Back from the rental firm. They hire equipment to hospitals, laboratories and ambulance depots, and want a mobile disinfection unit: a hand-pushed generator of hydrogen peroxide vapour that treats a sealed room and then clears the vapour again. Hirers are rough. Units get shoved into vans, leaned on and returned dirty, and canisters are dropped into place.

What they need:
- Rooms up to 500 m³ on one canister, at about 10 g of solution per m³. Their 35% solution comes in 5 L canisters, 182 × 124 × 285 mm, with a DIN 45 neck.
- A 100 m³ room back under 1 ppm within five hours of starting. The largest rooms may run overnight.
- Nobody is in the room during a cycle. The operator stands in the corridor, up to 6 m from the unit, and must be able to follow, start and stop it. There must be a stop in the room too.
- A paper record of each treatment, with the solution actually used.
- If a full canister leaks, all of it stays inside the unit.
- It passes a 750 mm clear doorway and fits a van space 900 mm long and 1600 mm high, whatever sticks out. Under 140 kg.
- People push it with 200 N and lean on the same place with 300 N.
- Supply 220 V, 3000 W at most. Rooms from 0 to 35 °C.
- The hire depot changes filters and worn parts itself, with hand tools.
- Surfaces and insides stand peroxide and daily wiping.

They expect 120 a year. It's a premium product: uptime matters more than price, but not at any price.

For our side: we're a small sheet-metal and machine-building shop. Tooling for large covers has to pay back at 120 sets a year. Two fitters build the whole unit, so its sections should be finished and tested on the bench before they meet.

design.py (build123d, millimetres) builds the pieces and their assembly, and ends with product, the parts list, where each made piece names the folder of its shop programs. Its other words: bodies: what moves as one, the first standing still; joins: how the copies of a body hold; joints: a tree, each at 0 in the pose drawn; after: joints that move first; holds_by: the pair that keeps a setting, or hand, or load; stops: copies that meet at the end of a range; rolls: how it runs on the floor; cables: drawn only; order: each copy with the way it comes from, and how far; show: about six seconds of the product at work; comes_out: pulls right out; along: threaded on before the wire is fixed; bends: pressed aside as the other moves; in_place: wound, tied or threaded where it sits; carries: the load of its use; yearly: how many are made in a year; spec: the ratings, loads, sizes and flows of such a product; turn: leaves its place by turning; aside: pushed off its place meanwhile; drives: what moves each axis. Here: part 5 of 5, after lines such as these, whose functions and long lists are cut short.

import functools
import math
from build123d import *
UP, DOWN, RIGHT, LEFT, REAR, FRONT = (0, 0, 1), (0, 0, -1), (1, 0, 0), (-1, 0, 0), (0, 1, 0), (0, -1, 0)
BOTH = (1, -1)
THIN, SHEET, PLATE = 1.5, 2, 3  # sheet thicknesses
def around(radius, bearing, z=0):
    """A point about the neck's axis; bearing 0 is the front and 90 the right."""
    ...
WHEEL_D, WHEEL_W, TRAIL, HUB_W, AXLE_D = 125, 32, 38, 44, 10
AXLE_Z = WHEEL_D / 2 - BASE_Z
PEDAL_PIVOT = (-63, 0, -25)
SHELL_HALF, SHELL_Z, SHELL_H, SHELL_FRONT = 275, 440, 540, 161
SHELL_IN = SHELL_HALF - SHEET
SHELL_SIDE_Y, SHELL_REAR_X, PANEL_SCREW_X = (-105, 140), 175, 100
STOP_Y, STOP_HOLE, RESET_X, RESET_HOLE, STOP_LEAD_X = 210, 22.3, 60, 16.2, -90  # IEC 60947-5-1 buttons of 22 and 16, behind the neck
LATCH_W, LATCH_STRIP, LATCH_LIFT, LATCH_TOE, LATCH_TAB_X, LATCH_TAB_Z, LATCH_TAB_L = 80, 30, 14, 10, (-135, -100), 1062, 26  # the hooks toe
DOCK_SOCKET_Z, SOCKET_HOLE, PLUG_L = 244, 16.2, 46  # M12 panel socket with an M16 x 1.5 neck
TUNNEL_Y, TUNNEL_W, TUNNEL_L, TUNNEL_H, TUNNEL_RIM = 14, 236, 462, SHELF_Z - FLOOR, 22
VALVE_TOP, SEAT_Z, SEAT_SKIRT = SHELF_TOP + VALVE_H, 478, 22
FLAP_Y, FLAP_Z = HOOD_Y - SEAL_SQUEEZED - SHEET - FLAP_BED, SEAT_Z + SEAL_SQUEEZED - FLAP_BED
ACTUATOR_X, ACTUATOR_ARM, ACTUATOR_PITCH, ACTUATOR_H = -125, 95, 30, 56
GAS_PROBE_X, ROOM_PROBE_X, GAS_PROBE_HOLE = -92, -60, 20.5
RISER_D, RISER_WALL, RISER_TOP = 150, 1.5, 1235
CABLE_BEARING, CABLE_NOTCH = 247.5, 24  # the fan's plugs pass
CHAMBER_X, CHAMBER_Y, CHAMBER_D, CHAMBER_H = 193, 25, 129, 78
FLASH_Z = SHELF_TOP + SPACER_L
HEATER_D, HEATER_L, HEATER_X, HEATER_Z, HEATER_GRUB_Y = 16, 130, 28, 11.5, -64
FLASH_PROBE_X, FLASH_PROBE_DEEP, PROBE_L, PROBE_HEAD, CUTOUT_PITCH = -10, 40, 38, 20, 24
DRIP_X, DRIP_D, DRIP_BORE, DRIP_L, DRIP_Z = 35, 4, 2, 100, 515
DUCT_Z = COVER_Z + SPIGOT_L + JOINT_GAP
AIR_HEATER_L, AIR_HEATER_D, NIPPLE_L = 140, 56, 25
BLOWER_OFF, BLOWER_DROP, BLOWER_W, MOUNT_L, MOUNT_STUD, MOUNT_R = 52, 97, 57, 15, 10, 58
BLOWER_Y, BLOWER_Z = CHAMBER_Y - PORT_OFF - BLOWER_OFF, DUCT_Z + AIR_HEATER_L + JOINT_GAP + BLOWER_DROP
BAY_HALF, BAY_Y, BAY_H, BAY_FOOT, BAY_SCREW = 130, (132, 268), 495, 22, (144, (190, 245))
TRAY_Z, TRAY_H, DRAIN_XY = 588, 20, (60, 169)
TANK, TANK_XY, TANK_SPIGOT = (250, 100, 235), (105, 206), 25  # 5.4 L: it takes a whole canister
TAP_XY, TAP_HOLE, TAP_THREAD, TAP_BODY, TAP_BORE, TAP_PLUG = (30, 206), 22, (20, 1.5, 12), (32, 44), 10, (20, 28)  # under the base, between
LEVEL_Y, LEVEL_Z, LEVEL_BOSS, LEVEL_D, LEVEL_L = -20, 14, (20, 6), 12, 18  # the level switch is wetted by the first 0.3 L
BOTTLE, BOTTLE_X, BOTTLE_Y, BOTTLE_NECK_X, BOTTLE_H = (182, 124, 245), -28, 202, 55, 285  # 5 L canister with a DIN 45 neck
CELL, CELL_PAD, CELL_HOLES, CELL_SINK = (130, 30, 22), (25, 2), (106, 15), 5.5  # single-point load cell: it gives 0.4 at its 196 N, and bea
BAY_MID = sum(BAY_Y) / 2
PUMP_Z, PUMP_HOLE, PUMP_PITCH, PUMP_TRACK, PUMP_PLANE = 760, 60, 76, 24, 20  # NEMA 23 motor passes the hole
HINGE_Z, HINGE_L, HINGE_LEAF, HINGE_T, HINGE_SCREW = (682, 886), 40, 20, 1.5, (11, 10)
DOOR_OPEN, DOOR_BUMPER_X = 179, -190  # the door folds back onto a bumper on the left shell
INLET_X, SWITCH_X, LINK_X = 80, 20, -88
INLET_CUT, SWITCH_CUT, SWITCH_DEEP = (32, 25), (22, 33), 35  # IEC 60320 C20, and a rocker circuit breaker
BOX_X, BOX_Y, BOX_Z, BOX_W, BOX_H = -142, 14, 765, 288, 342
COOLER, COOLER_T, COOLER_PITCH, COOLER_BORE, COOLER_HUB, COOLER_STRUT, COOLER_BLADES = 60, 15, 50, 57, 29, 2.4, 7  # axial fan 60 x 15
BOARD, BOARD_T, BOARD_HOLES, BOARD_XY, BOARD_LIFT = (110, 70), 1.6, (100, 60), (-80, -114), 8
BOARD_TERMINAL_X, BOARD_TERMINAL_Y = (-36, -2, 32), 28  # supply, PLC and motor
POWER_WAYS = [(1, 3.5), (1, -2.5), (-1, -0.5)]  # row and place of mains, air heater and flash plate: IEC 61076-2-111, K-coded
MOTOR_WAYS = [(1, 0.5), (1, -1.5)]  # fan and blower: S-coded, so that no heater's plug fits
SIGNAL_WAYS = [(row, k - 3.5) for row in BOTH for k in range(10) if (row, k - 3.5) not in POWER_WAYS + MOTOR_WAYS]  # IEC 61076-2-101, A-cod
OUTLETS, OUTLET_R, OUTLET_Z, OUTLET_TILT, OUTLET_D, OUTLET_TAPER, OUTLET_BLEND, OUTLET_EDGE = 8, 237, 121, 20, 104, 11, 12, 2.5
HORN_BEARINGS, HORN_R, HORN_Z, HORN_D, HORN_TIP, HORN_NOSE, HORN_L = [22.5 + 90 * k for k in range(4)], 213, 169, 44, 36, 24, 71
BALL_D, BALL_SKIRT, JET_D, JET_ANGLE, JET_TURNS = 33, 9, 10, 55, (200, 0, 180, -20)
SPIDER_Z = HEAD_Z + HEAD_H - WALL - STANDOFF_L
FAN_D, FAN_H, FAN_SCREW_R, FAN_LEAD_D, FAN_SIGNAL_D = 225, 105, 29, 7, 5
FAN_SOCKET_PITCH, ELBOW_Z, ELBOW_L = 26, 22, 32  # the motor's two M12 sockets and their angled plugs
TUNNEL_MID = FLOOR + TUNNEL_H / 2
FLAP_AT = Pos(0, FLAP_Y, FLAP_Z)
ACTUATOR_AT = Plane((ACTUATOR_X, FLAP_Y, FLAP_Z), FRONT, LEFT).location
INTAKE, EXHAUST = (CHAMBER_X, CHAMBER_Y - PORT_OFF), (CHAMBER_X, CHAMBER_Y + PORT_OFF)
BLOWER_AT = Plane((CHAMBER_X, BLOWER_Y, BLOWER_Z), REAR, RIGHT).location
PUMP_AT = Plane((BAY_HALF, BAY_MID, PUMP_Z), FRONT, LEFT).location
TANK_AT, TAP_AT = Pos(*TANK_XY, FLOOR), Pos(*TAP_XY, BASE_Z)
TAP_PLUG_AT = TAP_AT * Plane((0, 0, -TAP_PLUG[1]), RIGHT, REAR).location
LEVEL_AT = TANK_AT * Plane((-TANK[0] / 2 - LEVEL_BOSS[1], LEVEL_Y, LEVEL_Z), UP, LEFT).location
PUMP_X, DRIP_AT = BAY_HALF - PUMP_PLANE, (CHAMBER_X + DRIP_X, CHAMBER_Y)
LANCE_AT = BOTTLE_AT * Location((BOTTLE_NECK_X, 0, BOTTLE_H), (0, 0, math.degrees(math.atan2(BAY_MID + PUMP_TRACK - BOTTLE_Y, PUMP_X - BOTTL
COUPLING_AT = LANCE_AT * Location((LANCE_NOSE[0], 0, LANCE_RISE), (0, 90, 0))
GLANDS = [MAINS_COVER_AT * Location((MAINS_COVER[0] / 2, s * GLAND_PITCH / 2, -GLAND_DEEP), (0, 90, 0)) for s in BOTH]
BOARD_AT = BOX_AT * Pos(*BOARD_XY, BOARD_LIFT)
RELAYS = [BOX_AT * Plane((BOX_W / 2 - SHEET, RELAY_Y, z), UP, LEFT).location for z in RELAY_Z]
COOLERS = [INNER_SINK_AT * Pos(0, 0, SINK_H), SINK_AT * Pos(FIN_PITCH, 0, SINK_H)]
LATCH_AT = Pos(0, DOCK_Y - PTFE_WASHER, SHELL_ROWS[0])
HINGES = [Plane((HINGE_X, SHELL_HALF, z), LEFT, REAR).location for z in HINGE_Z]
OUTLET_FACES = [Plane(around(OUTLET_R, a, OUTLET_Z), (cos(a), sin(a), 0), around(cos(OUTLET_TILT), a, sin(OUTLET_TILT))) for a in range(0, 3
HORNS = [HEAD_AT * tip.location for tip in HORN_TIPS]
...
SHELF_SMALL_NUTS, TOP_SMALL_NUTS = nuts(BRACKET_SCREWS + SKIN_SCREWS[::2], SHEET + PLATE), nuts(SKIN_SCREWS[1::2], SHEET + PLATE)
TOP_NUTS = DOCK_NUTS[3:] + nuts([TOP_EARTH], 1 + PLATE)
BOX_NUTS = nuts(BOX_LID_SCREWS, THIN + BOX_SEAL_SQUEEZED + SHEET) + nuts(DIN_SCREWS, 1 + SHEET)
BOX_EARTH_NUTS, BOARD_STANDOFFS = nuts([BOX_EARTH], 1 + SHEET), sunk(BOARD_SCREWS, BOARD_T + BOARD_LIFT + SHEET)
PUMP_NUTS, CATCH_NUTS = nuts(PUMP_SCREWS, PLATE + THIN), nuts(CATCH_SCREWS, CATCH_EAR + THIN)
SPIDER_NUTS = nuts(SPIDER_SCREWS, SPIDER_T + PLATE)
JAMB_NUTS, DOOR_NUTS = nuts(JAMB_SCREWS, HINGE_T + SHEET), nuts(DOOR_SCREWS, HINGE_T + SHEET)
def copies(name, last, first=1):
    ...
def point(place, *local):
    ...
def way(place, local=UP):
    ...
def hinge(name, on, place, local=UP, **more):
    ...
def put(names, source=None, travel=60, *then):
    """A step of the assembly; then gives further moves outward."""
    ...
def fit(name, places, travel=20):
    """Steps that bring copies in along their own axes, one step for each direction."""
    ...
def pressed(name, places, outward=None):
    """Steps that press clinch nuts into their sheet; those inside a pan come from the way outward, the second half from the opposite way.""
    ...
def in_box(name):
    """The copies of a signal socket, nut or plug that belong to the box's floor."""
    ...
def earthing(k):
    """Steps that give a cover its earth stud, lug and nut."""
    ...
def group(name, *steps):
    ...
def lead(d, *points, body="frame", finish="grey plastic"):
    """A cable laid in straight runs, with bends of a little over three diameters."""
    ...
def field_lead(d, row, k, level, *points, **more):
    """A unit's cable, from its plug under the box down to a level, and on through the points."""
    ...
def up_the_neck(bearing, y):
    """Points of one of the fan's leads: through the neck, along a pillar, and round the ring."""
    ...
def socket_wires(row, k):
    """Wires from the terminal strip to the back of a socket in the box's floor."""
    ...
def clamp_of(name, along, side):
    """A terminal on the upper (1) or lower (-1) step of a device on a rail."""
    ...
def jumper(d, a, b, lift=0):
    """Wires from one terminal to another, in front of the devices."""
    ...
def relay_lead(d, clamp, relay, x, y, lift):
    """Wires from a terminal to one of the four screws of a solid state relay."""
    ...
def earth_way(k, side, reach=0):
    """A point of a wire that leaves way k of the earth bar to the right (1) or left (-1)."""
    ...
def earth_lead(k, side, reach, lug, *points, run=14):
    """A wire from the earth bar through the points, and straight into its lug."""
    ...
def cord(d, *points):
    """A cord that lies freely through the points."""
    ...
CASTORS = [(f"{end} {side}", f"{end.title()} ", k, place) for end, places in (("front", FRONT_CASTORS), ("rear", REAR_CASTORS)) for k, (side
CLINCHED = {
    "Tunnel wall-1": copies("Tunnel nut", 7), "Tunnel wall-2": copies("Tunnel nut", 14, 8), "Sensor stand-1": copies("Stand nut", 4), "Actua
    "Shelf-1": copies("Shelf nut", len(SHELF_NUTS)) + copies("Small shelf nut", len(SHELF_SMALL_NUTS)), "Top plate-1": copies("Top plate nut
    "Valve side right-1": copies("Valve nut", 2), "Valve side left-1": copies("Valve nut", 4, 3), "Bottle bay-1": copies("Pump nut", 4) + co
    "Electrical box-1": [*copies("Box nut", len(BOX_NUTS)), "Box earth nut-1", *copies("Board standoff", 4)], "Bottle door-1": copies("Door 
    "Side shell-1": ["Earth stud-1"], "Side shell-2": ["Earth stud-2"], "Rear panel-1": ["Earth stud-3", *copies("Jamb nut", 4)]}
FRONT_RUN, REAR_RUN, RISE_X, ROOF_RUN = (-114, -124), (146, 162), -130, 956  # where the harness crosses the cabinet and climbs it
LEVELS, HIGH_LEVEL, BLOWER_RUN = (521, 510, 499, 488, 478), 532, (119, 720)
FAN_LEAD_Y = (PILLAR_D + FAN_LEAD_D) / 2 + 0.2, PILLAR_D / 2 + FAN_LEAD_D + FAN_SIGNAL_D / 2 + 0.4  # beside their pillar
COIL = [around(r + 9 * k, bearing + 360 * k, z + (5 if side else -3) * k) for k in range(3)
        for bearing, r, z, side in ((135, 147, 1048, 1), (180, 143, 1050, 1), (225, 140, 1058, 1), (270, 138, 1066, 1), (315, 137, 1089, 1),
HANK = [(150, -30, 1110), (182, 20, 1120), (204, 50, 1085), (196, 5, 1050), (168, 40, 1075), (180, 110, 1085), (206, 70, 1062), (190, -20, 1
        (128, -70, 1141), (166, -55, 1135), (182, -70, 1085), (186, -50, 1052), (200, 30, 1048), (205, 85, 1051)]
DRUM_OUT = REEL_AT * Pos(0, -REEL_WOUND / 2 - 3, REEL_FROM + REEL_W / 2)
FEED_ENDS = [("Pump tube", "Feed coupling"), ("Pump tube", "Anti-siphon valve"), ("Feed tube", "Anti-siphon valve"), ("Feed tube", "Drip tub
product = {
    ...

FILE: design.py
    "bodies": {
        "frame": ["Base plate-1"],
        **{f"{name} swivel": [f"{end}castor fork-{k}"] for name, end, k, place in CASTORS},
        **{f"{name} wheel": [f"{end}wheel-{k}"] for name, end, k, place in CASTORS},
        **{f"{name} brake": [f"Brake pedal-{k}"] for name, end, k, place in CASTORS[2:]},
        "fan": ["Fan impeller-1"],
        "blower": ["Blower impeller-1"],
        "pump": ["Pump rotor-1"],
        "flap": ["Flap shaft-1", "Flap-1", "Flap actuator hub-1", "Hub set screw, thread lock-1", *copies("Flap screw, thread lock", 3)],
        **{f"nozzle {k}": [f"Nozzle-{k}", f"Nozzle O-ring-{k}"] for k in range(1, 5)},
        "door": ["Bottle door-1", *copies("Hinge door leaf", 2), *copies("Door screw", 4), *copies("Door nut", 4)],
        "stop button": ["Emergency stop head-1"],
        "drain valve": ["Drain valve plug-1"],
        **{f"cooling fan {k}": [f"Cooling fan rotor-{k}"] for k in (1, 2)},
        "latch": ["Dock latch-1"],
        "console": ["Console back-1", "Console shell-1", "Console foot-1", *copies("Console block", 8), *copies("Console insert", 8), *copies("Console screw", 8), *copies("Console foot screw, thread lock", 3),
                    *copies("Console runner", 2), *copies("Runner screw, thread lock", 6), *copies("Pocket pull", 2), "Touch screen-1", "Screen foil-1", "Screen glass-1", *copies("Screen clamp", 4), "Printer-1", "Printer paper-1",
                    *copies("Printer clamp", 2), *copies("Printer clamp screw", 2), *copies("Pull washer", 4), *copies("Pull nut", 4), "Reset button-2", "Reset button nut-2",
                    "Console switch-1", "Console switch nut-1", "Cable bush-1", "Reel bracket-1", "Cable reel-1", *copies("Reel screw, thread lock", 6)],
        "reel": ["Reel drum-1"],
    },
    "joins": [
        # TIG welds
        *[[wall, seat, "weld"] for wall in copies("Tunnel wall", 2) for seat in copies("Filter seat", 2)],
        *[[f"Valve side {side}-1", f"Valve {name}-1", "weld"] for side in ("right", "left") for name in ("seat", "front")],
        ["Valve hood-1", "Riser-1", "weld"], *[[leg, name + "-1", "weld"] for leg in copies("Manifold leg", 3) for name in ("Valve hood", "Manifold floor")],
        *[[f"Manifold {ring}-1", f"Manifold {wall}-1", "weld"] for ring in ("floor", "roof") for wall in ("core", "band")],
        *[[stub, "Manifold roof-1", "weld"] for stub in copies("Hose stub", 4)],
        ["Vapour duct-1", "Manifold floor-1", "weld"],
        *[[tube, "Chamber cover-1", "weld"] for tube in [*copies("Chamber spigot", 2), "Drip tube-1", "Chamber wall-1"]],
        ["Chamber wall-1", "Chamber foot-1", "weld"],
        *[[name + "-1", "Bottle bay-1", "weld"] for name in ("Spill tray", "Inlet plate")],
        ["Hose stub-5", "Spill tray-1", "weld"], ["Cell foot-1", "Spill tray-1", "weld"],
        *[[plug, "Handle-1", "weld"] for plug in copies("Handle plug", 2)],
        *[[plate, "Top plate-1", "weld"] for plate in copies("Handle doubler", 2)],
        *[[flange, "Neck-1", "weld"] for flange in copies("Neck flange", 2)],
        *[[end, "Electrical box-1", "weld"] for end in ("Box floor-1", "Box roof-1")],
        # Adhesive backs, and methacrylate or epoxy glue on the shells
        ["Flap seal-1", "Valve seat-1", "glue"], ["Flap seal-2", "Valve hood-1", "glue"], ["Chamber lagging-1", "Chamber wall-1", "glue"], ["Duct lagging-1", "Vapour duct-1", "glue"],
        *[[f"Intake foam-{k}", f"Intake screen-{k}", "glue"] for k in (1, 2)],
        *[[gasket, carrier, "glue"] for gasket, carrier in zip(copies("Filter gasket", 4), copies("Filter seat", 2) + copies("HEPA filter", 2))], ["Head gasket-1", "Head floor-1", "glue"],
        *[["Manifold lagging-1", f"Manifold {face}-1", "glue"] for face in ("floor", "band", "roof")], ["Box gasket-1", "Box lid-1", "glue"], *[[bumper, "Dock panel-1", "glue"] for bumper in copies("Dock bumper", 4)],
        ["Door bumper-1", "Side shell-2", "glue"],
        *[[boss, "Deck-1", "glue"] for boss in copies("Deck boss", 4)],
        *[[block, "Console shell-1", "glue"] for block in copies("Console block", 8)],
        *[[piece, "Head shell-1", "glue"] for piece in copies("Louvre", OUTLETS) + copies("Horn", 4)],
        *[[f"Horn fillet-{k}", piece, "glue"] for k in range(1, 5) for piece in (f"Horn-{k}", "Head shell-1")],
        # Pressed in; but coupler, coupling, lance and filter are only plugged in, tubes, sleeves and hoses are stretched on under their clips, and the inserts are melted in
        ["Flap bush-1", "Valve side right-1", "press"], ["Flap bush-2", "Valve side left-1", "press"], ["Mains coupler-1", "Mains inlet-1", "press"],
        ["Suction lance-1", "Bottle-1", "press"], ["Feed coupling-1", "Suction lance-1", "press"], ["Blower filter-1", "Vapour blower-1", "press"],
        *[[tube + "-1", barb + "-1", "press"] for tube, barb in FEED_ENDS], ["Drain hose-1", "Catch tank-1", "press"], ["Drain hose-1", "Hose stub-5", "press"],
        *[[f"Duct sleeve-{k}", pipe, "press"] for k, pipes in enumerate((("Chamber spigot-1", "Vapour duct-1"), ("Chamber spigot-2", "Air heater-1"), ("Air heater-1", "Vapour blower-1")), 1) for pipe in pipes],
        *[[f"Vapour hose-{k}", f"{end}-{k}", "press"] for k in range(1, 5) for end in ("Hose stub", "Hose tail, thread sealant")],
        *[[part, sheet, "press"] for sheet, parts in CLINCHED.items() for part in parts],
        *[[f"{where} insert-{k}", f"{where} {what}-{k}", "press"] for where, what, count in (("Deck", "boss", 4), ("Console", "block", 8)) for k in range(1, count + 1)],
        # Clips, ties and catches
        *[[f"Sleeve clip-{k}", f"Duct sleeve-{(k + 1) // 2}", "clamp"] for k in range(1, 7)],
        *[[f"Hose clip-{k}", f"Vapour hose-{(k - 1) % 4 + 1}", "clamp"] for k in range(1, 9)],
        *[[f"Feed clip-{k}", tube + "-1", "clamp"] for k, (tube, barb) in enumerate(FEED_ENDS, 1)], *[[clip, "Drain hose-1", "clamp"] for clip in copies("Drain clip", 2)],
        *[[band, "Fan pillar-4", "tie"] for band in copies("Cable tie", 2)], ["Bottle strap-1", "Bottle cradle-1", "tie"],
        *[[name + "-1", "Inlet plate-1", "snap"] for name in ("Mains inlet", "Main switch")],
        ["Cable bush-1", "Console back-1", "snap"],
        *[[name + "-1", "DIN rail-1", "snap"] for name in ("PLC", "Temperature module", "Analogue module", "Weighing module", "Safety relay")],
        *[[name + "-1", "DIN rail-2", "snap"] for name in ("Line filter", "Contactor", "Terminal strip", "Power supply", "Fuse terminals")],
        *[[f"{name}-{k}", f"Filter clamp-{k}", "rests"] for name in ("Catalyst cassette", "HEPA filter") for k in (1, 2)],  # and the drawer's front presses them on their gaskets
        ["Bottle-1", "Bottle cradle-1", "rests"], ["Catch tank-1", "Base plate-1", "rests"], ["Wall plug-1", "Deck-1", "rests"],
    ],
    "joints": [
        *[hinge(f"{name} swivel", "frame", place) for name, end, k, place in CASTORS],
        *[hinge(f"{name} wheel", f"{name} swivel", place * Pos(-TRAIL, 0, AXLE_Z), REAR) for name, end, k, place in CASTORS],
        *[hinge(f"{name} brake", f"{name} swivel", place * Pos(PEDAL_PIVOT), FRONT, range=[0, 15], holds_by=[f"Brake pedal-{k}", f"Rear castor fork-{k}"]) for name, end, k, place in CASTORS[2:]],
        hinge("fan", "frame", FAN_AT, DOWN),  # clockwise from above, with its blades' tips trailing
        hinge("blower", "frame", BLOWER_AT, DOWN),  # clockwise from the motor's side, toward the scroll's outlet
        hinge("pump", "frame", PUMP_AT),
        hinge("flap", "frame", FLAP_AT, LEFT, range=[0, 90]),
        *[hinge(f"nozzle {k}", "frame", horn, holds_by=[f"Nozzle O-ring-{k}", f"Horn-{k}"]) for k, horn in enumerate(HORNS, 1)],
        hinge("door", "frame", HINGES[0] * Pos(0, 0, 2 * HINGE_T), REAR, range=[0, DOOR_OPEN], holds_by="hand"),  # the magnetic catch keeps it shut
        *[hinge(f"cooling fan {k}", "frame", place) for k, place in enumerate(COOLERS, 1)],
        hinge("drain valve", "frame", TAP_PLUG_AT, range=[0, 90], holds_by=["Drain valve plug-1", "Drain valve-1"]),
        {"name": "stop button", "type": "slide", "on": "frame", "moves": "stop button", "at": point(STOP), "axis": list(DOWN), "range": [0, 5]},  # it latches, and is turned to let go
        {"name": "latch", "type": "slide", "on": "frame", "moves": "latch", "at": point(LATCH_AT), "axis": list(UP), "range": [0, LATCH_LIFT], "holds_by": "hand"},
        {"name": "console", "type": "slide", "on": "frame", "moves": "console", "at": point(CONSOLE_AT), "axis": list(FRONT), "range": [0, 700], "after": {"latch": LATCH_LIFT}, "comes_out": True},  # off the ledge it is carried freely
        hinge("reel", "console", REEL_AT),  # its cable ends after 17 turns
    ],
    "stops": [{"joint": "door", "at": 0, "between": ["Bottle door-1", "Door catch-1"]}, {"joint": "door", "at": DOOR_OPEN, "between": ["Bottle door-1", "Door bumper-1"]},
              {"joint": "console", "at": 0, "between": ["Console back-1", "Dock bumper-1"]},
              *[{"joint": "latch", "at": end, "between": ["Dock latch-1", "Latch screw, thread lock-1"]} for end in (0, LATCH_LIFT)]],
    "bends": [[seal, "Flap-1"] for seal in copies("Flap seal", 2)],
    "drives": [
        {"joint": "fan", "by": ["Fan motor-1", "Fan impeller-1"], "rated": 0.5, "peak": 0.9, "speed": 2600 * 6},
        {"joint": "blower", "by": ["Vapour blower-1", "Blower impeller-1"], "rated": 0.12, "peak": 0.2, "speed": 15000 * 6},
        {"joint": "pump", "by": ["Metering pump-1", "Pump rotor-1"], "rated": 0.6, "peak": 0.6, "speed": 60 * 6},  # with its driver set to 1.5 A
        {"joint": "flap", "by": ["Flap actuator-1", "Flap actuator hub-1"], "rated": 5, "peak": 5, "speed": 5},
    ],
    "rolls": {"along": list(FRONT), "wheels": [[f"{name} wheel", f"{end}wheel-{k}"] for name, end, k, place in CASTORS]},
    # 220 V, 15 A: wall plug with its 30 mA trip, cord, C20 inlet and two-pole 16 A rocker breaker (their backs in the sealed cover), terminal strip and line filter.
    #   From the filter, each through a fuse of its own (T 2.5 A): the 24 V supply (0.4 A), and through a 6 A contact of the safety relay each, fan (0.8 A) and blower (1.2 A).
    #   Through the contactor, two solid state relays: flash plate (6.4 A, through its cut-out) and air heater (4.2 A). One uses poles 1 and 2 of its plug and the other 3 and 4, so that swapped they stay cold.
    #   Earth goes from the inlet to the box, and to the bar on the shelf, and from there to base, top plate, flash plate, both shells and the rear panel; fan, blower and air heater have an earth core.
    # 24 V, 5 A, each branch through a self-resetting fuse: PLC, its modules and the safety relay, both cooling fans (0.2 A), peroxide sensor and level switch, the console by the dock's socket and the reel (1 A, with RS-485), and the rear socket for further generators.
    #   Through the safety relay: flap actuator (0.1 A) and the contactor's coil. Through the contactor's third pole: pump board (1.5 A; step, direction and enable from the PLC).
    # Both contacts of the emergency stop go to the safety relay, which cuts heaters, fan, blower, pump and flap, and tells a PLC input. It closes again by either of two reset buttons, on the deck and on the console,
    #   with the contactor's mirror contact shut. The console is fed ahead of the relay: after a power cut it is reset from outside the room, and the PLC, which keeps its phase, goes to aeration.
    #   The reel's eight cores are 24 V, 0 V, two for RS-485, two for the reset button, and one for each pole of the console's rocker.
    #   The coil is fed through that rocker, and through a PLC output (for a solid state relay that fails closed):
    #   from outside the room that cuts heaters and pump whatever the PLC does, as does a pulled cable; its second pole tells the PLC, which goes to aeration.
    # Fan and blower have two cables each: line, neutral and earth to a motor socket, and 0 to 10 V, 0 V and speed output to a signal socket. No plug carries both mains and signals.
    # The PLC runs them by its two analogue outputs, and drives the flap. Their speed outputs, the flap's end switches and the catch tank's level switch (it stops the pump, and warns) go to its inputs,
    #   four PT100 to the temperature module (the manifold's holds the vapour at 55 to 70 C), peroxide, humidity and flap angle to the analogue module, and the load cell to the weighing module:
    #   the dose is controlled and printed by weight, and a cycle starts only with enough in the canister.
    # Every unit's cable ends in a keyed plug under the box, which is wired, tested and shut on the bench.
    "cables": [
        cord(9, point(INLET, 0, 0, 48), point(INLET, -2, 0, 58), point(INLET, -30, 25, 76), (165, 296, 700), (188, 293, 880), (190, 294, 1000), (186, 272, 1048), (128, 205, 1046), (125, 130, 1046), *COIL[1:], *HANK, point(WALL_PLUG_AT, -59, 0, 12)),
        lead(3.5, point(INLET, 0, 0, -22), point(INLET, 0, 0, -47), point(SWITCH, -6, 0, -47), point(SWITCH, -6, 0, -SWITCH_DEEP), finish="black plastic"),
        field_lead(8, 1, 3.5, LEVELS[0], (..., REAR_RUN[1], LEVELS[0]), (-130, REAR_RUN[1], LEVELS[0]), point(GLANDS[0], 0, 0, 50), point(GLANDS[0], 0, 0, -28), finish="black plastic"),

        lead(4, point(INLET, 0, -8, -22), point(GLANDS[1], 0, 0, -92), point(GLANDS[1], 0, 0, 45), (earth_way(1, 1, 18)[0], 196, 500), earth_way(1, 1, 18), earth_way(1, 1), finish="green plastic"),
        field_lead(5, 1, 2.5, LEVELS[1], (..., REAR_RUN[1], LEVELS[1]), (LINK_X, REAR_RUN[1], LEVELS[1]), point(LINK, 0, 0, -25), point(LINK, 0, 0, -15)),
        field_lead(5, 1, 1.5, LEVELS[2], (..., 150, LEVELS[2]), (-165, BOTTLE_Y, LEVELS[2]), point(GROMMET_AT, 0, 0, 33.5), point(GROMMET_AT, 0, 0, CELL[0] / 2 - BOTTLE_X - BAY_HALF - THIN)),
        field_lead(FAN_LEAD_D, 1, 0.5, LEVELS[3], (..., 150, LEVELS[3]), (-203, 190, LEVELS[3]), (-203, 190, ROOF_RUN), *up_the_neck(CABLE_BEARING + 2, FAN_LEAD_Y[0]),
                   (-100, FAN_LEAD_Y[0], SPIDER_Z + ELBOW_Z), *[point(FAN_SOCKETS[0], -x, 0, ELBOW_Z) for x in (2 * ELBOW_L, ELBOW_L)], finish="black plastic"),
        field_lead(FAN_SIGNAL_D, 1, 5.5, HIGH_LEVEL, (-203, 201, HIGH_LEVEL), (-203, 201, ROOF_RUN), *up_the_neck(CABLE_BEARING - 3, FAN_LEAD_Y[1]), point(FAN_SOCKETS[1], -ELBOW_L, 0, ELBOW_Z)),
        field_lead(FAN_SIGNAL_D, -1, 4.5, HIGH_LEVEL, (RISE_X, BLOWER_RUN[0], HIGH_LEVEL), (RISE_X, *BLOWER_RUN), (246, *BLOWER_RUN), (246, BLOWER_RUN[0], BLOWER_Z), (246, BLOWER_Y + 38, BLOWER_Z)),
        field_lead(4, -1, 5.5, HIGH_LEVEL, (-72, 143, HIGH_LEVEL), (-72, TANK_XY[1] + LEVEL_Y, 490), point(LEVEL_AT, 0, 0, 46), point(LEVEL_AT, 0, 0, LEVEL_L)),
        field_lead(4, 1, 4.5, HIGH_LEVEL, (-260, 95, HIGH_LEVEL), (-260, -125, HIGH_LEVEL), point(COOLERS[1], 0, HIGH_LEVEL - BOX_Z, COOLER_T / 2), point(COOLERS[1], 0, -COOLER / 2, COOLER_T / 2)),
        field_lead(6, 1, -0.5, LEVELS[4], (..., 140, LEVELS[4]), (-180, 175, LEVELS[4]), (-180, 175, ROOF_RUN - 3), (STOP_LEAD_X, STOP_Y, ROOF_RUN - 3), point(STOP, STOP_LEAD_X, 0, -40), point(STOP, -15, 0, -40)),
        lead(4, point(STOP, 15, 0, -40), point(RESET, 0, 0, -40), point(RESET, 0, 0, -26)),
        field_lead(6, -1, 3.5, LEVELS[0], (..., REAR_RUN[0], LEVELS[0]), (160, REAR_RUN[0], LEVELS[0]), (160, REAR_RUN[0], 640), (160, BAY_MID, 690), (160, BAY_MID, PUMP_Z - 28)),
        field_lead(5, -1, 2.5, LEVELS[2], (..., REAR_RUN[0], LEVELS[2]), (GAS_PROBE_X, REAR_RUN[0], LEVELS[2]), point(GAS_PROBE, 0, 0, 100), point(GAS_PLUG, 0, 0, PLUG_L)),
        field_lead(4, -1, 1.5, LEVELS[3], (..., REAR_RUN[0], LEVELS[3]), (ROOM_PROBE_X, REAR_RUN[0], LEVELS[3]), point(ROOM_PROBE, 0, 0, 100), point(ROOM_PROBE, 0, 0, PROBE_HEAD)),
        field_lead(6, -1, 0.5, FLAP_Z, point(ACTUATOR_AT, 60, 0, ACTUATOR_H)),
        field_lead(4, -1, -3.5, LEVELS[0], (RISE_X, -91, LEVELS[0]), (RISE_X, -91, VALVE_TOP + 45), point(RETURN_PROBE, 0, 0, 43), point(RETURN_PROBE, 0, 0, PROBE_HEAD)),
        field_lead(4, -1, -2.5, LEVELS[1], (RISE_X, -65, LEVELS[1]), (RISE_X, -65, 790), point(VAPOUR_PROBE, 0, 0, 50), point(VAPOUR_PROBE, 0, 0, PROBE_HEAD)),
        field_lead(4, -1, -1.5, LEVELS[2], (..., FRONT_RUN[0], LEVELS[2]), (CHAMBER_X + FLASH_PROBE_X, FRONT_RUN[0], LEVELS[2]), point(FLASH_PROBE, 0, 0, 30), point(FLASH_PROBE, 0, 0, PROBE_HEAD)),
        field_lead(7, -1, -0.5, FLASH_Z + HEATER_Z, (..., FRONT_RUN[0], FLASH_Z + HEATER_Z), point(HEATERS[1], 0, 0, 69), point(HEATERS[1], 0, 0, PROBE_HEAD), finish="red silicone"),
        lead(4, point(HEATERS[1], 0, 0, PROBE_HEAD), (CHAMBER_X - HEATER_X, -95, FLASH_Z), (CHAMBER_X + HEATER_X, -95, FLASH_Z), point(HEATERS[0], 0, 0, PROBE_HEAD), finish="red silicone"),
        lead(4, point(HEATERS[0], 0, 0, PROBE_HEAD), point(HEATERS[0], 0, 0, 38), (268, -83, FLASH_Z + 15), (268, 140, FLASH_Z + 15), point(CUTOUT_AT, 0, 0, 45), point(CUTOUT_AT, 0, 0, 22), finish="red silicone"),
        field_lead(6, 1, -3.5, LEVELS[0], (..., -150, LEVELS[0]), (..., -150, 300), (-185, FRONT_RUN[1], DOCK_SOCKET_Z), (-8, FRONT_RUN[1], DOCK_SOCKET_Z)),
        field_lead(7, 1, -2.5, LEVELS[1], (..., FRONT_RUN[1], LEVELS[1]), (CHAMBER_X, FRONT_RUN[1], LEVELS[1]), (CHAMBER_X, FRONT_RUN[1], DUCT_Z + AIR_HEATER_L / 2), (CHAMBER_X, INTAKE[1] - 53, DUCT_Z + AIR_HEATER_L / 2), finish="red silicone"),
        field_lead(FAN_LEAD_D, 1, -1.5, LEVELS[2], (..., FRONT_RUN[1], LEVELS[2]), (246, FRONT_RUN[1], LEVELS[2]), (246, FRONT_RUN[1], BLOWER_Z), (246, BLOWER_Y - 38, BLOWER_Z)),
        earth_lead(2, -1, 31, BASE_EARTH, run=14.5), earth_lead(3, -1, 19, TOP_EARTH, run=14.5),
        earth_lead(4, 1, 14, FLASH_EARTH, (-155, 207, 480), (180, 207, 480), run=31), earth_lead(5, 1, 14, EARTH_NUTS[0], (-155, 212, 490), (SHELL_REAR_X, 212, 490), run=80),
        earth_lead(6, 1, 14, EARTH_NUTS[2], (-140, 236, 520), run=24), earth_lead(7, -1, 16, EARTH_NUTS[1], (-197, 244, 600), run=28),
        *[socket_wires(*entry) for entry in POWER_WAYS + MOTOR_WAYS + SIGNAL_WAYS],
        jumper(4, clamp_of("terminals", 0, -1), BOX_EARTH * Pos(0, 19, 4)),
        jumper(5, clamp_of("terminals", -50, 1), clamp_of("filter", -12, 1), 12),
        jumper(5, clamp_of("filter", 15, -1), clamp_of("contactor", -10, -1)),
        jumper(4, clamp_of("filter", -10, -1), clamp_of("fuses", 0, -1), 16),
        jumper(4, clamp_of("fuses", -6, 1), clamp_of("supply", 0, -1), 10),
        jumper(4, clamp_of("fuses", 3, 1), clamp_of("safety", -6, -1), 16),
        jumper(3, clamp_of("terminals", 54, -1), COOLERS[0] * Pos(COOLER / 2, -20, COOLER_T / 2), 12),
        *[relay_lead(4, clamp_of("contactor", 12 * k, -1), relay, 13, 22, 6 * k) for k, relay in enumerate(RELAYS)],
        *[relay_lead(4, clamp_of("terminals", -12 * k - 10, -1), relay, -13, 22, 10) for k, relay in enumerate(RELAYS)],
        *[relay_lead(3, clamp_of("plc", 45 - 8 * k, -1), relay, -13, -22, 14) for k, relay in enumerate(RELAYS)],
        jumper(5, clamp_of("contactor", 10, 1), clamp_of("terminals", -20, 1), 6),
        jumper(4, clamp_of("contactor", -8, 1), clamp_of("safety", 0, -1), 10),
        jumper(4, clamp_of("supply", 0, 1), clamp_of("terminals", 50, 1), 8),
        *[jumper(d, clamp_of("terminals", along, 1), clamp_of(name, 6, -1)) for d, along, name in ((5, -40, "plc"), (5, -28, "rtd"), (5, 7, "analogue"), (4, 30, "weighing"), (4, 42, "safety"))],
        *[jumper(d, clamp_of(name, along, -1), BOARD_AT * Pos(x, BOARD_TERMINAL_Y, BOARD_T), lift)
          for x, (d, name, along, lift) in zip(BOARD_TERMINAL_X, ((4, "terminals", -52, 6), (4, "plc", 15, 12), (5, "terminals", -40, 0)))],
        {"d": 7, "finish": "black rubber", "through": [["console", point(DRUM_OUT), list(REAR)], ["frame", point(DOCK_SOCKET_AT, 0, 0, PLUG_L), list(REAR)]]},
        lead(5, point(REEL_AT, 0, 30, 14), point(REEL_AT, 0, 330, 14), point(SCREEN_AT, -60, 0, -90), point(SCREEN_AT, -60, 0, -38), body="console"),
        lead(4, point(SCREEN_AT, 0, -40, -38), point(SCREEN_AT, 0, -40, -120), point(PRINTER_AT, 0, 0, -80), point(PRINTER_AT, 0, 0, -45), body="console"),
        lead(4, point(REEL_AT, 8, 29, 14), point(REEL_AT, 8, 330, 14), point(ROCKER_AT, 0, 0, -50), point(ROCKER_AT, 0, 0, -17), body="console"),
        lead(4, point(REEL_AT, 15, 26, 14), point(REEL_AT, 15, 330, 14), point(RESETS[1], 0, 0, -60), point(RESETS[1], 0, 0, -26), body="console"),
    ],
    # The cables are laid as their units go in, and the earth studs are pressed before their covers are coated
    "order": [
        put("Base plate"), put("Earth terminal-2", UP), put("Earth screw-2", UP),
        put(copies("Post", 4), UP), *fit("Post foot screw", POST_LOW_SCREWS, 45),
        *[put([f"{end}castor plate-{k}", f"{end}castor fork-{k}", f"{end}wheel-{k}", *[f"Brake pedal-{k}"] * (end == "Rear ")], DOWN) for name, end, k, place in CASTORS],
        *fit("Castor bolt, thread lock", CASTOR_BOLTS, 25),
        group("tunnel", put("Tunnel wall-1"), put(copies("Filter seat", 2), FRONT), put("Tunnel wall-2", FRONT), *pressed("Tunnel nut", TUNNEL_NUTS, REAR)),
        put("@tunnel", UP, 820), put(copies("Tunnel screw", 3), UP, 30, (0, 160, 0)), put(copies("Tunnel screw", 6, 4), UP, 30, (0, -180, 0)),
        group("stand", put("Sensor stand"), *pressed("Stand nut", STAND_NUTS), put("Peroxide sensor", UP, 125), put("Peroxide sensor nut", DOWN, 130),
              put("Control plug-1", UP, 20), put("Temperature probe-4", UP), put("Probe nut-2", DOWN)),
        put("@stand", REAR, 80), *fit("Stand screw", STAND_SCREWS),
        group("tank", put("Catch tank"), put("Level switch", LEFT, 20)), put("@tank", UP, 820), put(["Drain valve-1", "Drain valve plug-1"], DOWN, 20),
        group("shelf", put("Shelf"), *pressed("Shelf nut", SHELF_NUTS), *pressed("Small shelf nut", SHELF_SMALL_NUTS), put("Earth bar", UP), *fit("Earth bar screw", EARTH_BAR_SCREWS)),
        put("@shelf", UP, 540), *fit("Shelf screw", SHELF_SCREWS),
        group("valve", put("Valve seat"), put("Valve side right", RIGHT), put("Valve side left", LEFT), put("Valve front", FRONT), *pressed("Valve nut", VALVE_NUTS, RIGHT), put("Flap seal-1", UP, 220),
              put("Flap bush-1", LEFT, 12), put("Flap bush-2", RIGHT, 12), put("Flap shaft", LEFT, 300), put("Flap", UP, 210), *fit("Flap screw, thread lock", FLAP_SCREWS)),
        put("@valve", UP, 540), *fit("Valve screw", VALVE_SCREWS),
        group("bracket", put("Actuator bracket"), *pressed("Bracket nut", BRACKET_NUTS)), put("@bracket", LEFT, 30), *fit("Bracket screw", BRACKET_SCREWS),
        put(["Flap actuator-1", "Flap actuator hub-1"], LEFT, 70), *fit("Actuator screw", ACTUATOR_SCREWS), put("Hub set screw, thread lock", UP, 20),
        group("cover", put("Chamber cover"), put([*copies("Chamber spigot", 2), "Drip tube-1"], UP, 80), put("Chamber wall", DOWN), put("Chamber foot", DOWN), {"put": ["Chamber lagging-1"], "in_place": "wound"}),
        group("vaporizer", put("Flash plate"), *fit("Cartridge heater", HEATERS, 140), *fit("Heater set screw", HEATER_GRUBS), put("Temperature probe-1", FRONT), put("Thermal cut-out", REAR),
              *fit("Cut-out screw", CUTOUT_SCREWS), put("Earth terminal-4", REAR), put("Earth screw-4", REAR), put("Chamber O-ring", UP),
              put("@cover", UP, 90), *fit("Chamber screw", TIE_SCREWS, 105), put(copies("Duct sleeve", 2), UP), put(["Sleeve clip-1", "Sleeve clip-3"], UP), put(["Sleeve clip-2", "Sleeve clip-4"], UP)),
        put(copies("Insulating post", 4), UP), put("@vaporizer", UP, 520), *fit("Flash plate screw", FLASH_SCREWS, 65),
        group("manifold", put("Manifold floor"), put("Manifold core", UP), put("Manifold band", UP), put("Vapour duct", DOWN), put(copies("Manifold leg", 3), DOWN)),
        group("manifold roof", put("Manifold roof"), put(copies("Hose stub", 4), UP)),
        group("riser", put("Valve hood"), put("Riser", UP), put("@manifold", UP, 620), put("@manifold roof", UP, 320), *[{"put": [name + " lagging-1"], "in_place": "wound"} for name in ("Duct", "Manifold")],
              put("Flap seal-2", FRONT, 30), put("Probe seal", DOWN), put("Temperature probe-2", DOWN), put("Temperature probe-3", UP), put("Probe nut-1", DOWN)),
        put("@riser", UP, 540), *fit("Hood screw", HOOD_SCREWS),
        put("Air heater", UP), put("Duct sleeve-3", UP), put("Sleeve clip-5", UP), put("Sleeve clip-6", UP),
        group("blower", put(["Vapour blower-1", "Blower impeller-1"]), *fit("Blower mount", BLOWER_MOUNTS), put("Blower rail", RIGHT), *fit("Mount nut", MOUNT_NUTS)),
        put("@blower", UP, 250), *fit("Rail screw", RAIL_SCREWS), put("Blower filter", LEFT, 14, (0, -140, 0)),
        group("tray", put("Spill tray"), put("Cell foot", UP), put("Hose stub-5", DOWN)),
        group("mains cover", put("Mains cover"), *fit("Cable gland", GLANDS)),
        group("bay", put("Bottle bay"), put("@tray", REAR, 140), put("Inlet plate", REAR), *pressed("Pump nut", PUMP_NUTS), *pressed("Catch nut", CATCH_NUTS), put("Grommet", LEFT, 10),
              put(["Metering pump-1", "Pump rotor-1"], LEFT, 70), *fit("Pump screw", PUMP_SCREWS), put("Anti-siphon valve", LEFT, 30), put("Anti-siphon valve nut", RIGHT, 30),
              put("Door catch", LEFT, 20), *fit("Catch screw", CATCH_SCREWS), put(copies("Overload stop lock nut", 4), UP, 30, (0, 120, 0)), put(copies("Overload stop screw", 4), UP, 40, (0, 120, 0)),
              put("Load cell", UP, 30, (0, 120, 0)), put(copies("Cell screw, thread lock", 2), UP, 40, (0, 120, 0)),
              put("Bottle cradle", REAR, 150), put(copies("Cradle screw, thread lock", 2), UP, 30, (0, 120, 0)),
              put("@mains cover", DOWN, 100), *fit("Mains cover screw", COVER_SCREWS), put(["Mains inlet-1", "Main switch-1", "Socket-1"], REAR, 70), put("Socket nut-1", FRONT, 25)),
        put("Drain hose", UP), put("Drain clip-1", UP, 180), put("Drain clip-2", UP), put("@bay", UP, 840), put(copies("Bay screw", 4), UP, 45, (0, 120, 0)),
        group("top plate", put("Top plate"), put(copies("Handle doubler", 2), DOWN), *pressed("Top plate nut", TOP_NUTS), *pressed("Small top plate nut", TOP_SMALL_NUTS), put("Top grommet", UP, 10),
              put("Earth terminal-3", DOWN), put("Earth screw-3", DOWN)),
        group("neck", put("Neck"), put("Neck flange-1", DOWN), put("Neck flange-2", UP), put("@top plate", DOWN), *fit("Neck foot screw", NECK_LOW_SCREWS)),
        put("@neck", UP, 300), *fit("Post top screw", POST_TOP_SCREWS, 25),
        group("dock", put("Dock panel"), put("Socket-2", FRONT), put("Socket nut-2", REAR), put(copies("Dock bumper", 4), FRONT)),
        put("@dock", FRONT, 160), *fit("Dock screw", DOCK_SCREWS), put(copies("Latch washer", 2), FRONT),
        group("deck", put("Deck"), put(copies("Deck boss", 4), DOWN, 80), put(copies("Deck insert", 4), DOWN, 12), put(["Emergency stop-1", "Emergency stop head-1"], UP), put("Reset button", UP),
              put(["Emergency stop nut-1", "Reset button nut-1"], DOWN), put("Emergency stop contacts", DOWN)),
        put("@deck", UP, 280), *fit("Deck screw", DECK_BOSSES), put("Dock latch", FRONT), *fit("Latch screw, thread lock", LATCH_SCREWS),
        group("handle", put("Handle"), put(copies("Handle plug", 2), DOWN, 30)),
        put("@handle", UP, 140), *[put(f"Handle screw, thread lock-{k}", DOWN, 120, (s * 90, 0, 0)) for k, s in enumerate(BOTH, 1)],
        group("box", put("Electrical box"), put("Box floor", DOWN), put("Box roof", UP), *pressed("Box nut", BOX_NUTS), *pressed("Box earth nut", BOX_EARTH_NUTS), put(copies("Board standoff", 4), RIGHT, 12),
              put(copies("DIN rail", 2), LEFT, 130), *fit("DIN rail screw", DIN_SCREWS), put("Heat sink", FRONT), put(copies("Solid state relay", 2), REAR, 40, (-150, 0, 0)), *fit("Relay screw", RELAY_SCREWS, 35),
              put("Inner sink", REAR, 40, (-150, 0, 0)), *fit("Sink screw", SINK_SCREWS, 45), put(["Cooling fan-1", "Cooling fan rotor-1"], LEFT, 130), put(copies("Cooling fan screw, thread lock", 2), REAR, 50),
              put(in_box("Socket") + copies("Power socket", 3) + copies("Motor socket", 2), DOWN), put(in_box("Socket nut") + copies("Power socket nut", 3) + copies("Motor socket nut", 2), UP, 20, (-130, 0, 0)),
              put("Pump board", LEFT, 130), *fit("Board screw", BOARD_SCREWS), put("Earth terminal-1", LEFT, 130), put("Earth screw-1", LEFT, 20),
              *[put(name, LEFT, 130) for name in ("PLC", "Temperature module", "Analogue module", "Weighing module", "Safety relay", "Line filter", "Contactor", "Terminal strip", "Power supply", "Fuse terminals")],
              group("box lid", put("Box lid"), put("Box gasket", RIGHT), put(copies("Lid spacer", 6), RIGHT)), put("@box lid", LEFT), *fit("Box lid screw", BOX_LID_SCREWS)),
        put("@box", LEFT, 160), *fit("Box screw", BOX_SCREWS), put(in_box("Control plug") + copies("Power plug", 3) + copies("Motor plug", 2), DOWN, 15),
        put(["Cooling fan-2", "Cooling fan rotor-2"], FRONT, 120), put(copies("Cooling fan screw, thread lock", 4, 3), FRONT, 50),
        group("head floor", put("Head floor"), put(copies("Fan pillar", 4), UP), *fit("Pillar screw, thread lock", PILLAR_SCREWS), put("Head gasket", UP, 190)),
        put("@head floor", UP, 90), *fit("Neck top screw", NECK_TOP_SCREWS),
        group("fan ring", put("Fan ring"), *pressed("Fan ring nut", SPIDER_NUTS)), put("@fan ring", UP), *fit("Head standoff, thread lock", STANDOFFS),
        *[step for k, horn in enumerate(HORNS, 1) for step in (
            group(f"nozzle {k}", put(f"Nozzle-{k}"), put(f"Nozzle O-ring-{k}", way(horn, DOWN), 40)),
            group(f"horn {k}", put(f"Horn-{k}"), put(f"@nozzle {k}", way(horn), 50), put(f"Nozzle set screw, nylon patch-{k}", DOWN, 20)))],
        group("head", put("Head shell"), *[put(f"@horn {k}", way(horn), 80) for k, horn in enumerate(HORNS, 1)], {"put": copies("Horn fillet", 4), "in_place": "poured"},
              *[put(f"Hose tail, thread sealant-{k}", DOWN, 15, around(-90, a), (0, 0, -200)) for k, a in enumerate(HORN_BEARINGS, 1)], *fit("Louvre", [face.location for face in OUTLET_FACES])),
        # The head is finished on the bench. Hoses, clips, ties and fan go in through its hatch, and come out the same way
        put("@head", UP, 220), {"put": copies("Vapour hose", 4), "in_place": "threaded"}, *[{"put": [f"Hose clip-{k}", f"Hose clip-{k + 4}"], "along": f"Vapour hose-{k}"} for k in range(1, 5)],
        {"put": copies("Cable tie", 2), "in_place": "tied"},
        group("fan", put(["Fan motor-1", "Fan impeller-1"]), put("Fan spider", UP), *fit("Fan screw, thread lock", FAN_SCREWS)),
        put("@fan", UP, 160), *fit("Spider screw, thread lock", SPIDER_SCREWS, 45), put(["Fan power plug-1", "Fan signal plug-1"], UP, 45),
        group("lid", put("Head lid"), put("Cap", UP), put("Cap screw", DOWN)),
        put("@lid", UP), *fit("Lid screw", LID_SCREWS),
        group("bottle", put("Bottle"), put("Suction lance", UP, 290)), put("@bottle", REAR, 170), {"put": ["Bottle strap-1"], "in_place": "tied"}, put("Feed coupling", way(COUPLING_AT), 15),
        {"put": ["Pump tube-1", "Feed tube-1"], "in_place": "threaded"}, *[{"put": [f"Feed clip-{k}"], "along": tube + "-1"} for k, (tube, barb) in enumerate(FEED_ENDS, 1)],

        *[step for k, s in enumerate(BOTH, 1) for step in (group(f"shell {k}", put(f"Side shell-{k}"), *earthing(k)), put(f"@shell {k}", DOWN, 14, (s * 160, 0, 0)))],
        *fit("Shell screw", SHELL_SCREWS + SHELL_REAR_SCREWS), put("Door bumper", REAR),
        group("door", put("Bottle door"), *pressed("Door nut", DOOR_NUTS)),
        group("rear panel", put("Rear panel"), *earthing(3), *pressed("Jamb nut", JAMB_NUTS), put("@door", REAR),
              *[put([f"Hinge jamb leaf-{k}", f"Hinge door leaf-{k}"], REAR) for k in (1, 2)], *fit("Jamb screw", JAMB_SCREWS), *fit("Door screw", DOOR_SCREWS)),
        {**put("@rear panel", DOWN, 14, (0, 60, 0)), "turn": {"at": [0, SHELL_IN, SHELL_Z + SHELL_H], "axis": list(RIGHT), "angle": 4}},  # its top goes under the deck's lip, and its foot swings in
        *fit("Panel screw", PANEL_SCREWS),
        *[step for k, side in ((1, RIGHT), (2, LEFT)) for step in (
            group(f"drawer {k}", put(f"Filter clamp-{k}"), put(f"HEPA filter-{k}", UP, 280), put(f"Filter gasket-{k + 2}", side, 20, (0, 0, 280)), put(f"Catalyst cassette-{k}", UP, 280)),
            put(f"Filter gasket-{k}", side, 220), put(f"@drawer {k}", side, 220))],
        *fit("Filter screw", CLAMP_SCREWS),
        *[step for k, side in ((1, RIGHT), (2, LEFT)) for step in (group(f"intake {k}", put(f"Intake screen-{k}"), put(f"Intake foam-{k}", side, 280)), put(f"@intake {k}", side, 300))],
        *fit("Intake screw", BAND_SCREWS + BAND_REAR_SCREWS),
        group("console shell", put("Console shell"), put(["Touch screen-1", "Screen foil-1", "Screen glass-1"], way(SCREEN_AT)), put(copies("Screen clamp", 4), way(SCREEN_AT, DOWN), 110, (0, 200, 0)),
              put(copies("Console block", 6), REAR), put(copies("Console block", 8, 7), DOWN), *fit("Console insert", BACK_BLOCKS + FOOT_BLOCKS, 12),
              put(["Printer-1", "Printer paper-1"], way(PRINTER_AT)), *[put(f"Printer clamp-{k}", (s, 0, 0), 6, (0, 260, 0)) for k, s in enumerate(BOTH, 1)], *fit("Printer clamp screw", PRINTER_SCREWS),
              put("Console switch", way(ROCKER_AT), 25), put("Console switch nut", way(ROCKER_AT, DOWN), 20), put("Reset button-2", way(RESETS[1]), 30), put("Reset button nut-2", way(RESETS[1], DOWN), 30),
              *fit("Pocket pull", PULLS, 35), *fit("Pull washer", PULL_WASHERS), *fit("Pull nut", PULL_NUTS)),
        group("reel", put("Reel bracket"), put(["Cable reel-1", "Reel drum-1"], RIGHT), put(copies("Reel screw, thread lock", 4), LEFT, 20)),
        group("console", put("Console foot"), put(copies("Console runner", 2), DOWN), *fit("Runner screw, thread lock", RUNNER_SCREWS), put("Console back", UP), put("Cable bush", REAR, 15),
              *fit("Console foot screw, thread lock", BACK_FOOT_SCREWS), put("@reel", UP), put(copies("Reel screw, thread lock", 6, 5), UP, 20),
              put("@console shell", FRONT, 320), *fit("Console screw", BACK_SCREWS + FOOT_SCREWS)),
        put("Control plug-2", FRONT, 20), {**put("@console", FRONT, 230), "aside": {"Dock latch-1": [0, 0, LATCH_LIFT]}}, put("Mains coupler", REAR), put("Wall plug", UP, 30),
    ],
    "show": [
        {"move": {"roll": 500}, "seconds": 1.3},
        {"move": {"front right swivel": 60, "front left swivel": 60, "rear right brake": 15, "rear left brake": 15, "door": 80, "latch": LATCH_LIFT}, "seconds": 0.7},
        {"move": {"door": 0, "console": 150, "reel": 107, "nozzle 1": 180, "nozzle 2": -180, "nozzle 3": 180, "nozzle 4": -180}, "seconds": 1.1},
        {"move": {"fan": 1440, "blower": 2160, "pump": 540}, "seconds": 1.4, "steady": True},
        {"move": {"flap": 90, "fan": 2520}, "seconds": 1.1, "steady": True},
        {"move": {"console": 0, "reel": 0, "flap": 0}, "seconds": 0.7},
        {"move": {"latch": 0}, "seconds": 0.2},
    ],
    "carries": [{"on": ["Bottle cradle-1"], "newtons": 55}],
    "spec": {"size": [801, 566, 1420], "grams": 123000, "volts": 220, "watts": 3000, "celsius": [0, 35],
             "hot": {"Flash plate-1": 130, "Cartridge heater-1": 170, "Cartridge heater-2": 170, "Air heater-1": 80, **dict.fromkeys(copies("Hose tail, thread sealant", 4), 70)},
             "loads": [{"on": "Handle-1", "newtons": 200, "way": list(FRONT)}, {"on": "Handle-1", "newtons": 300, "way": list(DOWN)}],
             "flows": [{"of": "hydrogen peroxide", "bar": 0.5, "in": point(LANCE_AT, 0, 0, 10 - BOTTLE_H), "out": [*DRIP_AT, DRIP_Z + 4], "bore": DRIP_BORE},
                       {"of": "air", "bar": 0.05, "in": point(BLOWER_AT, 5, 0, 4 - BLOWER_W / 2), "out": point(NOZZLES[0], 0, 0, BALL_SKIRT), "bore": JET_D},
                       {"of": "air", "bar": 0.005, "in": [0, TUNNEL_Y, TUNNEL_MID], "out": [0, 0, RISER_TOP - 20], "open": {"flap": 90}, "shut": {"flap": 0}, "bore": 100},
                       {"of": "hydrogen peroxide", "bar": 0.05, "in": [*DRAIN_XY, TRAY_Z - 4], "out": point(TAP_AT, 0, 0, -TAP_BODY[1] - 18), "open": {"drain valve": 90}, "shut": {"drain valve": 0}, "bore": 8}]},
}
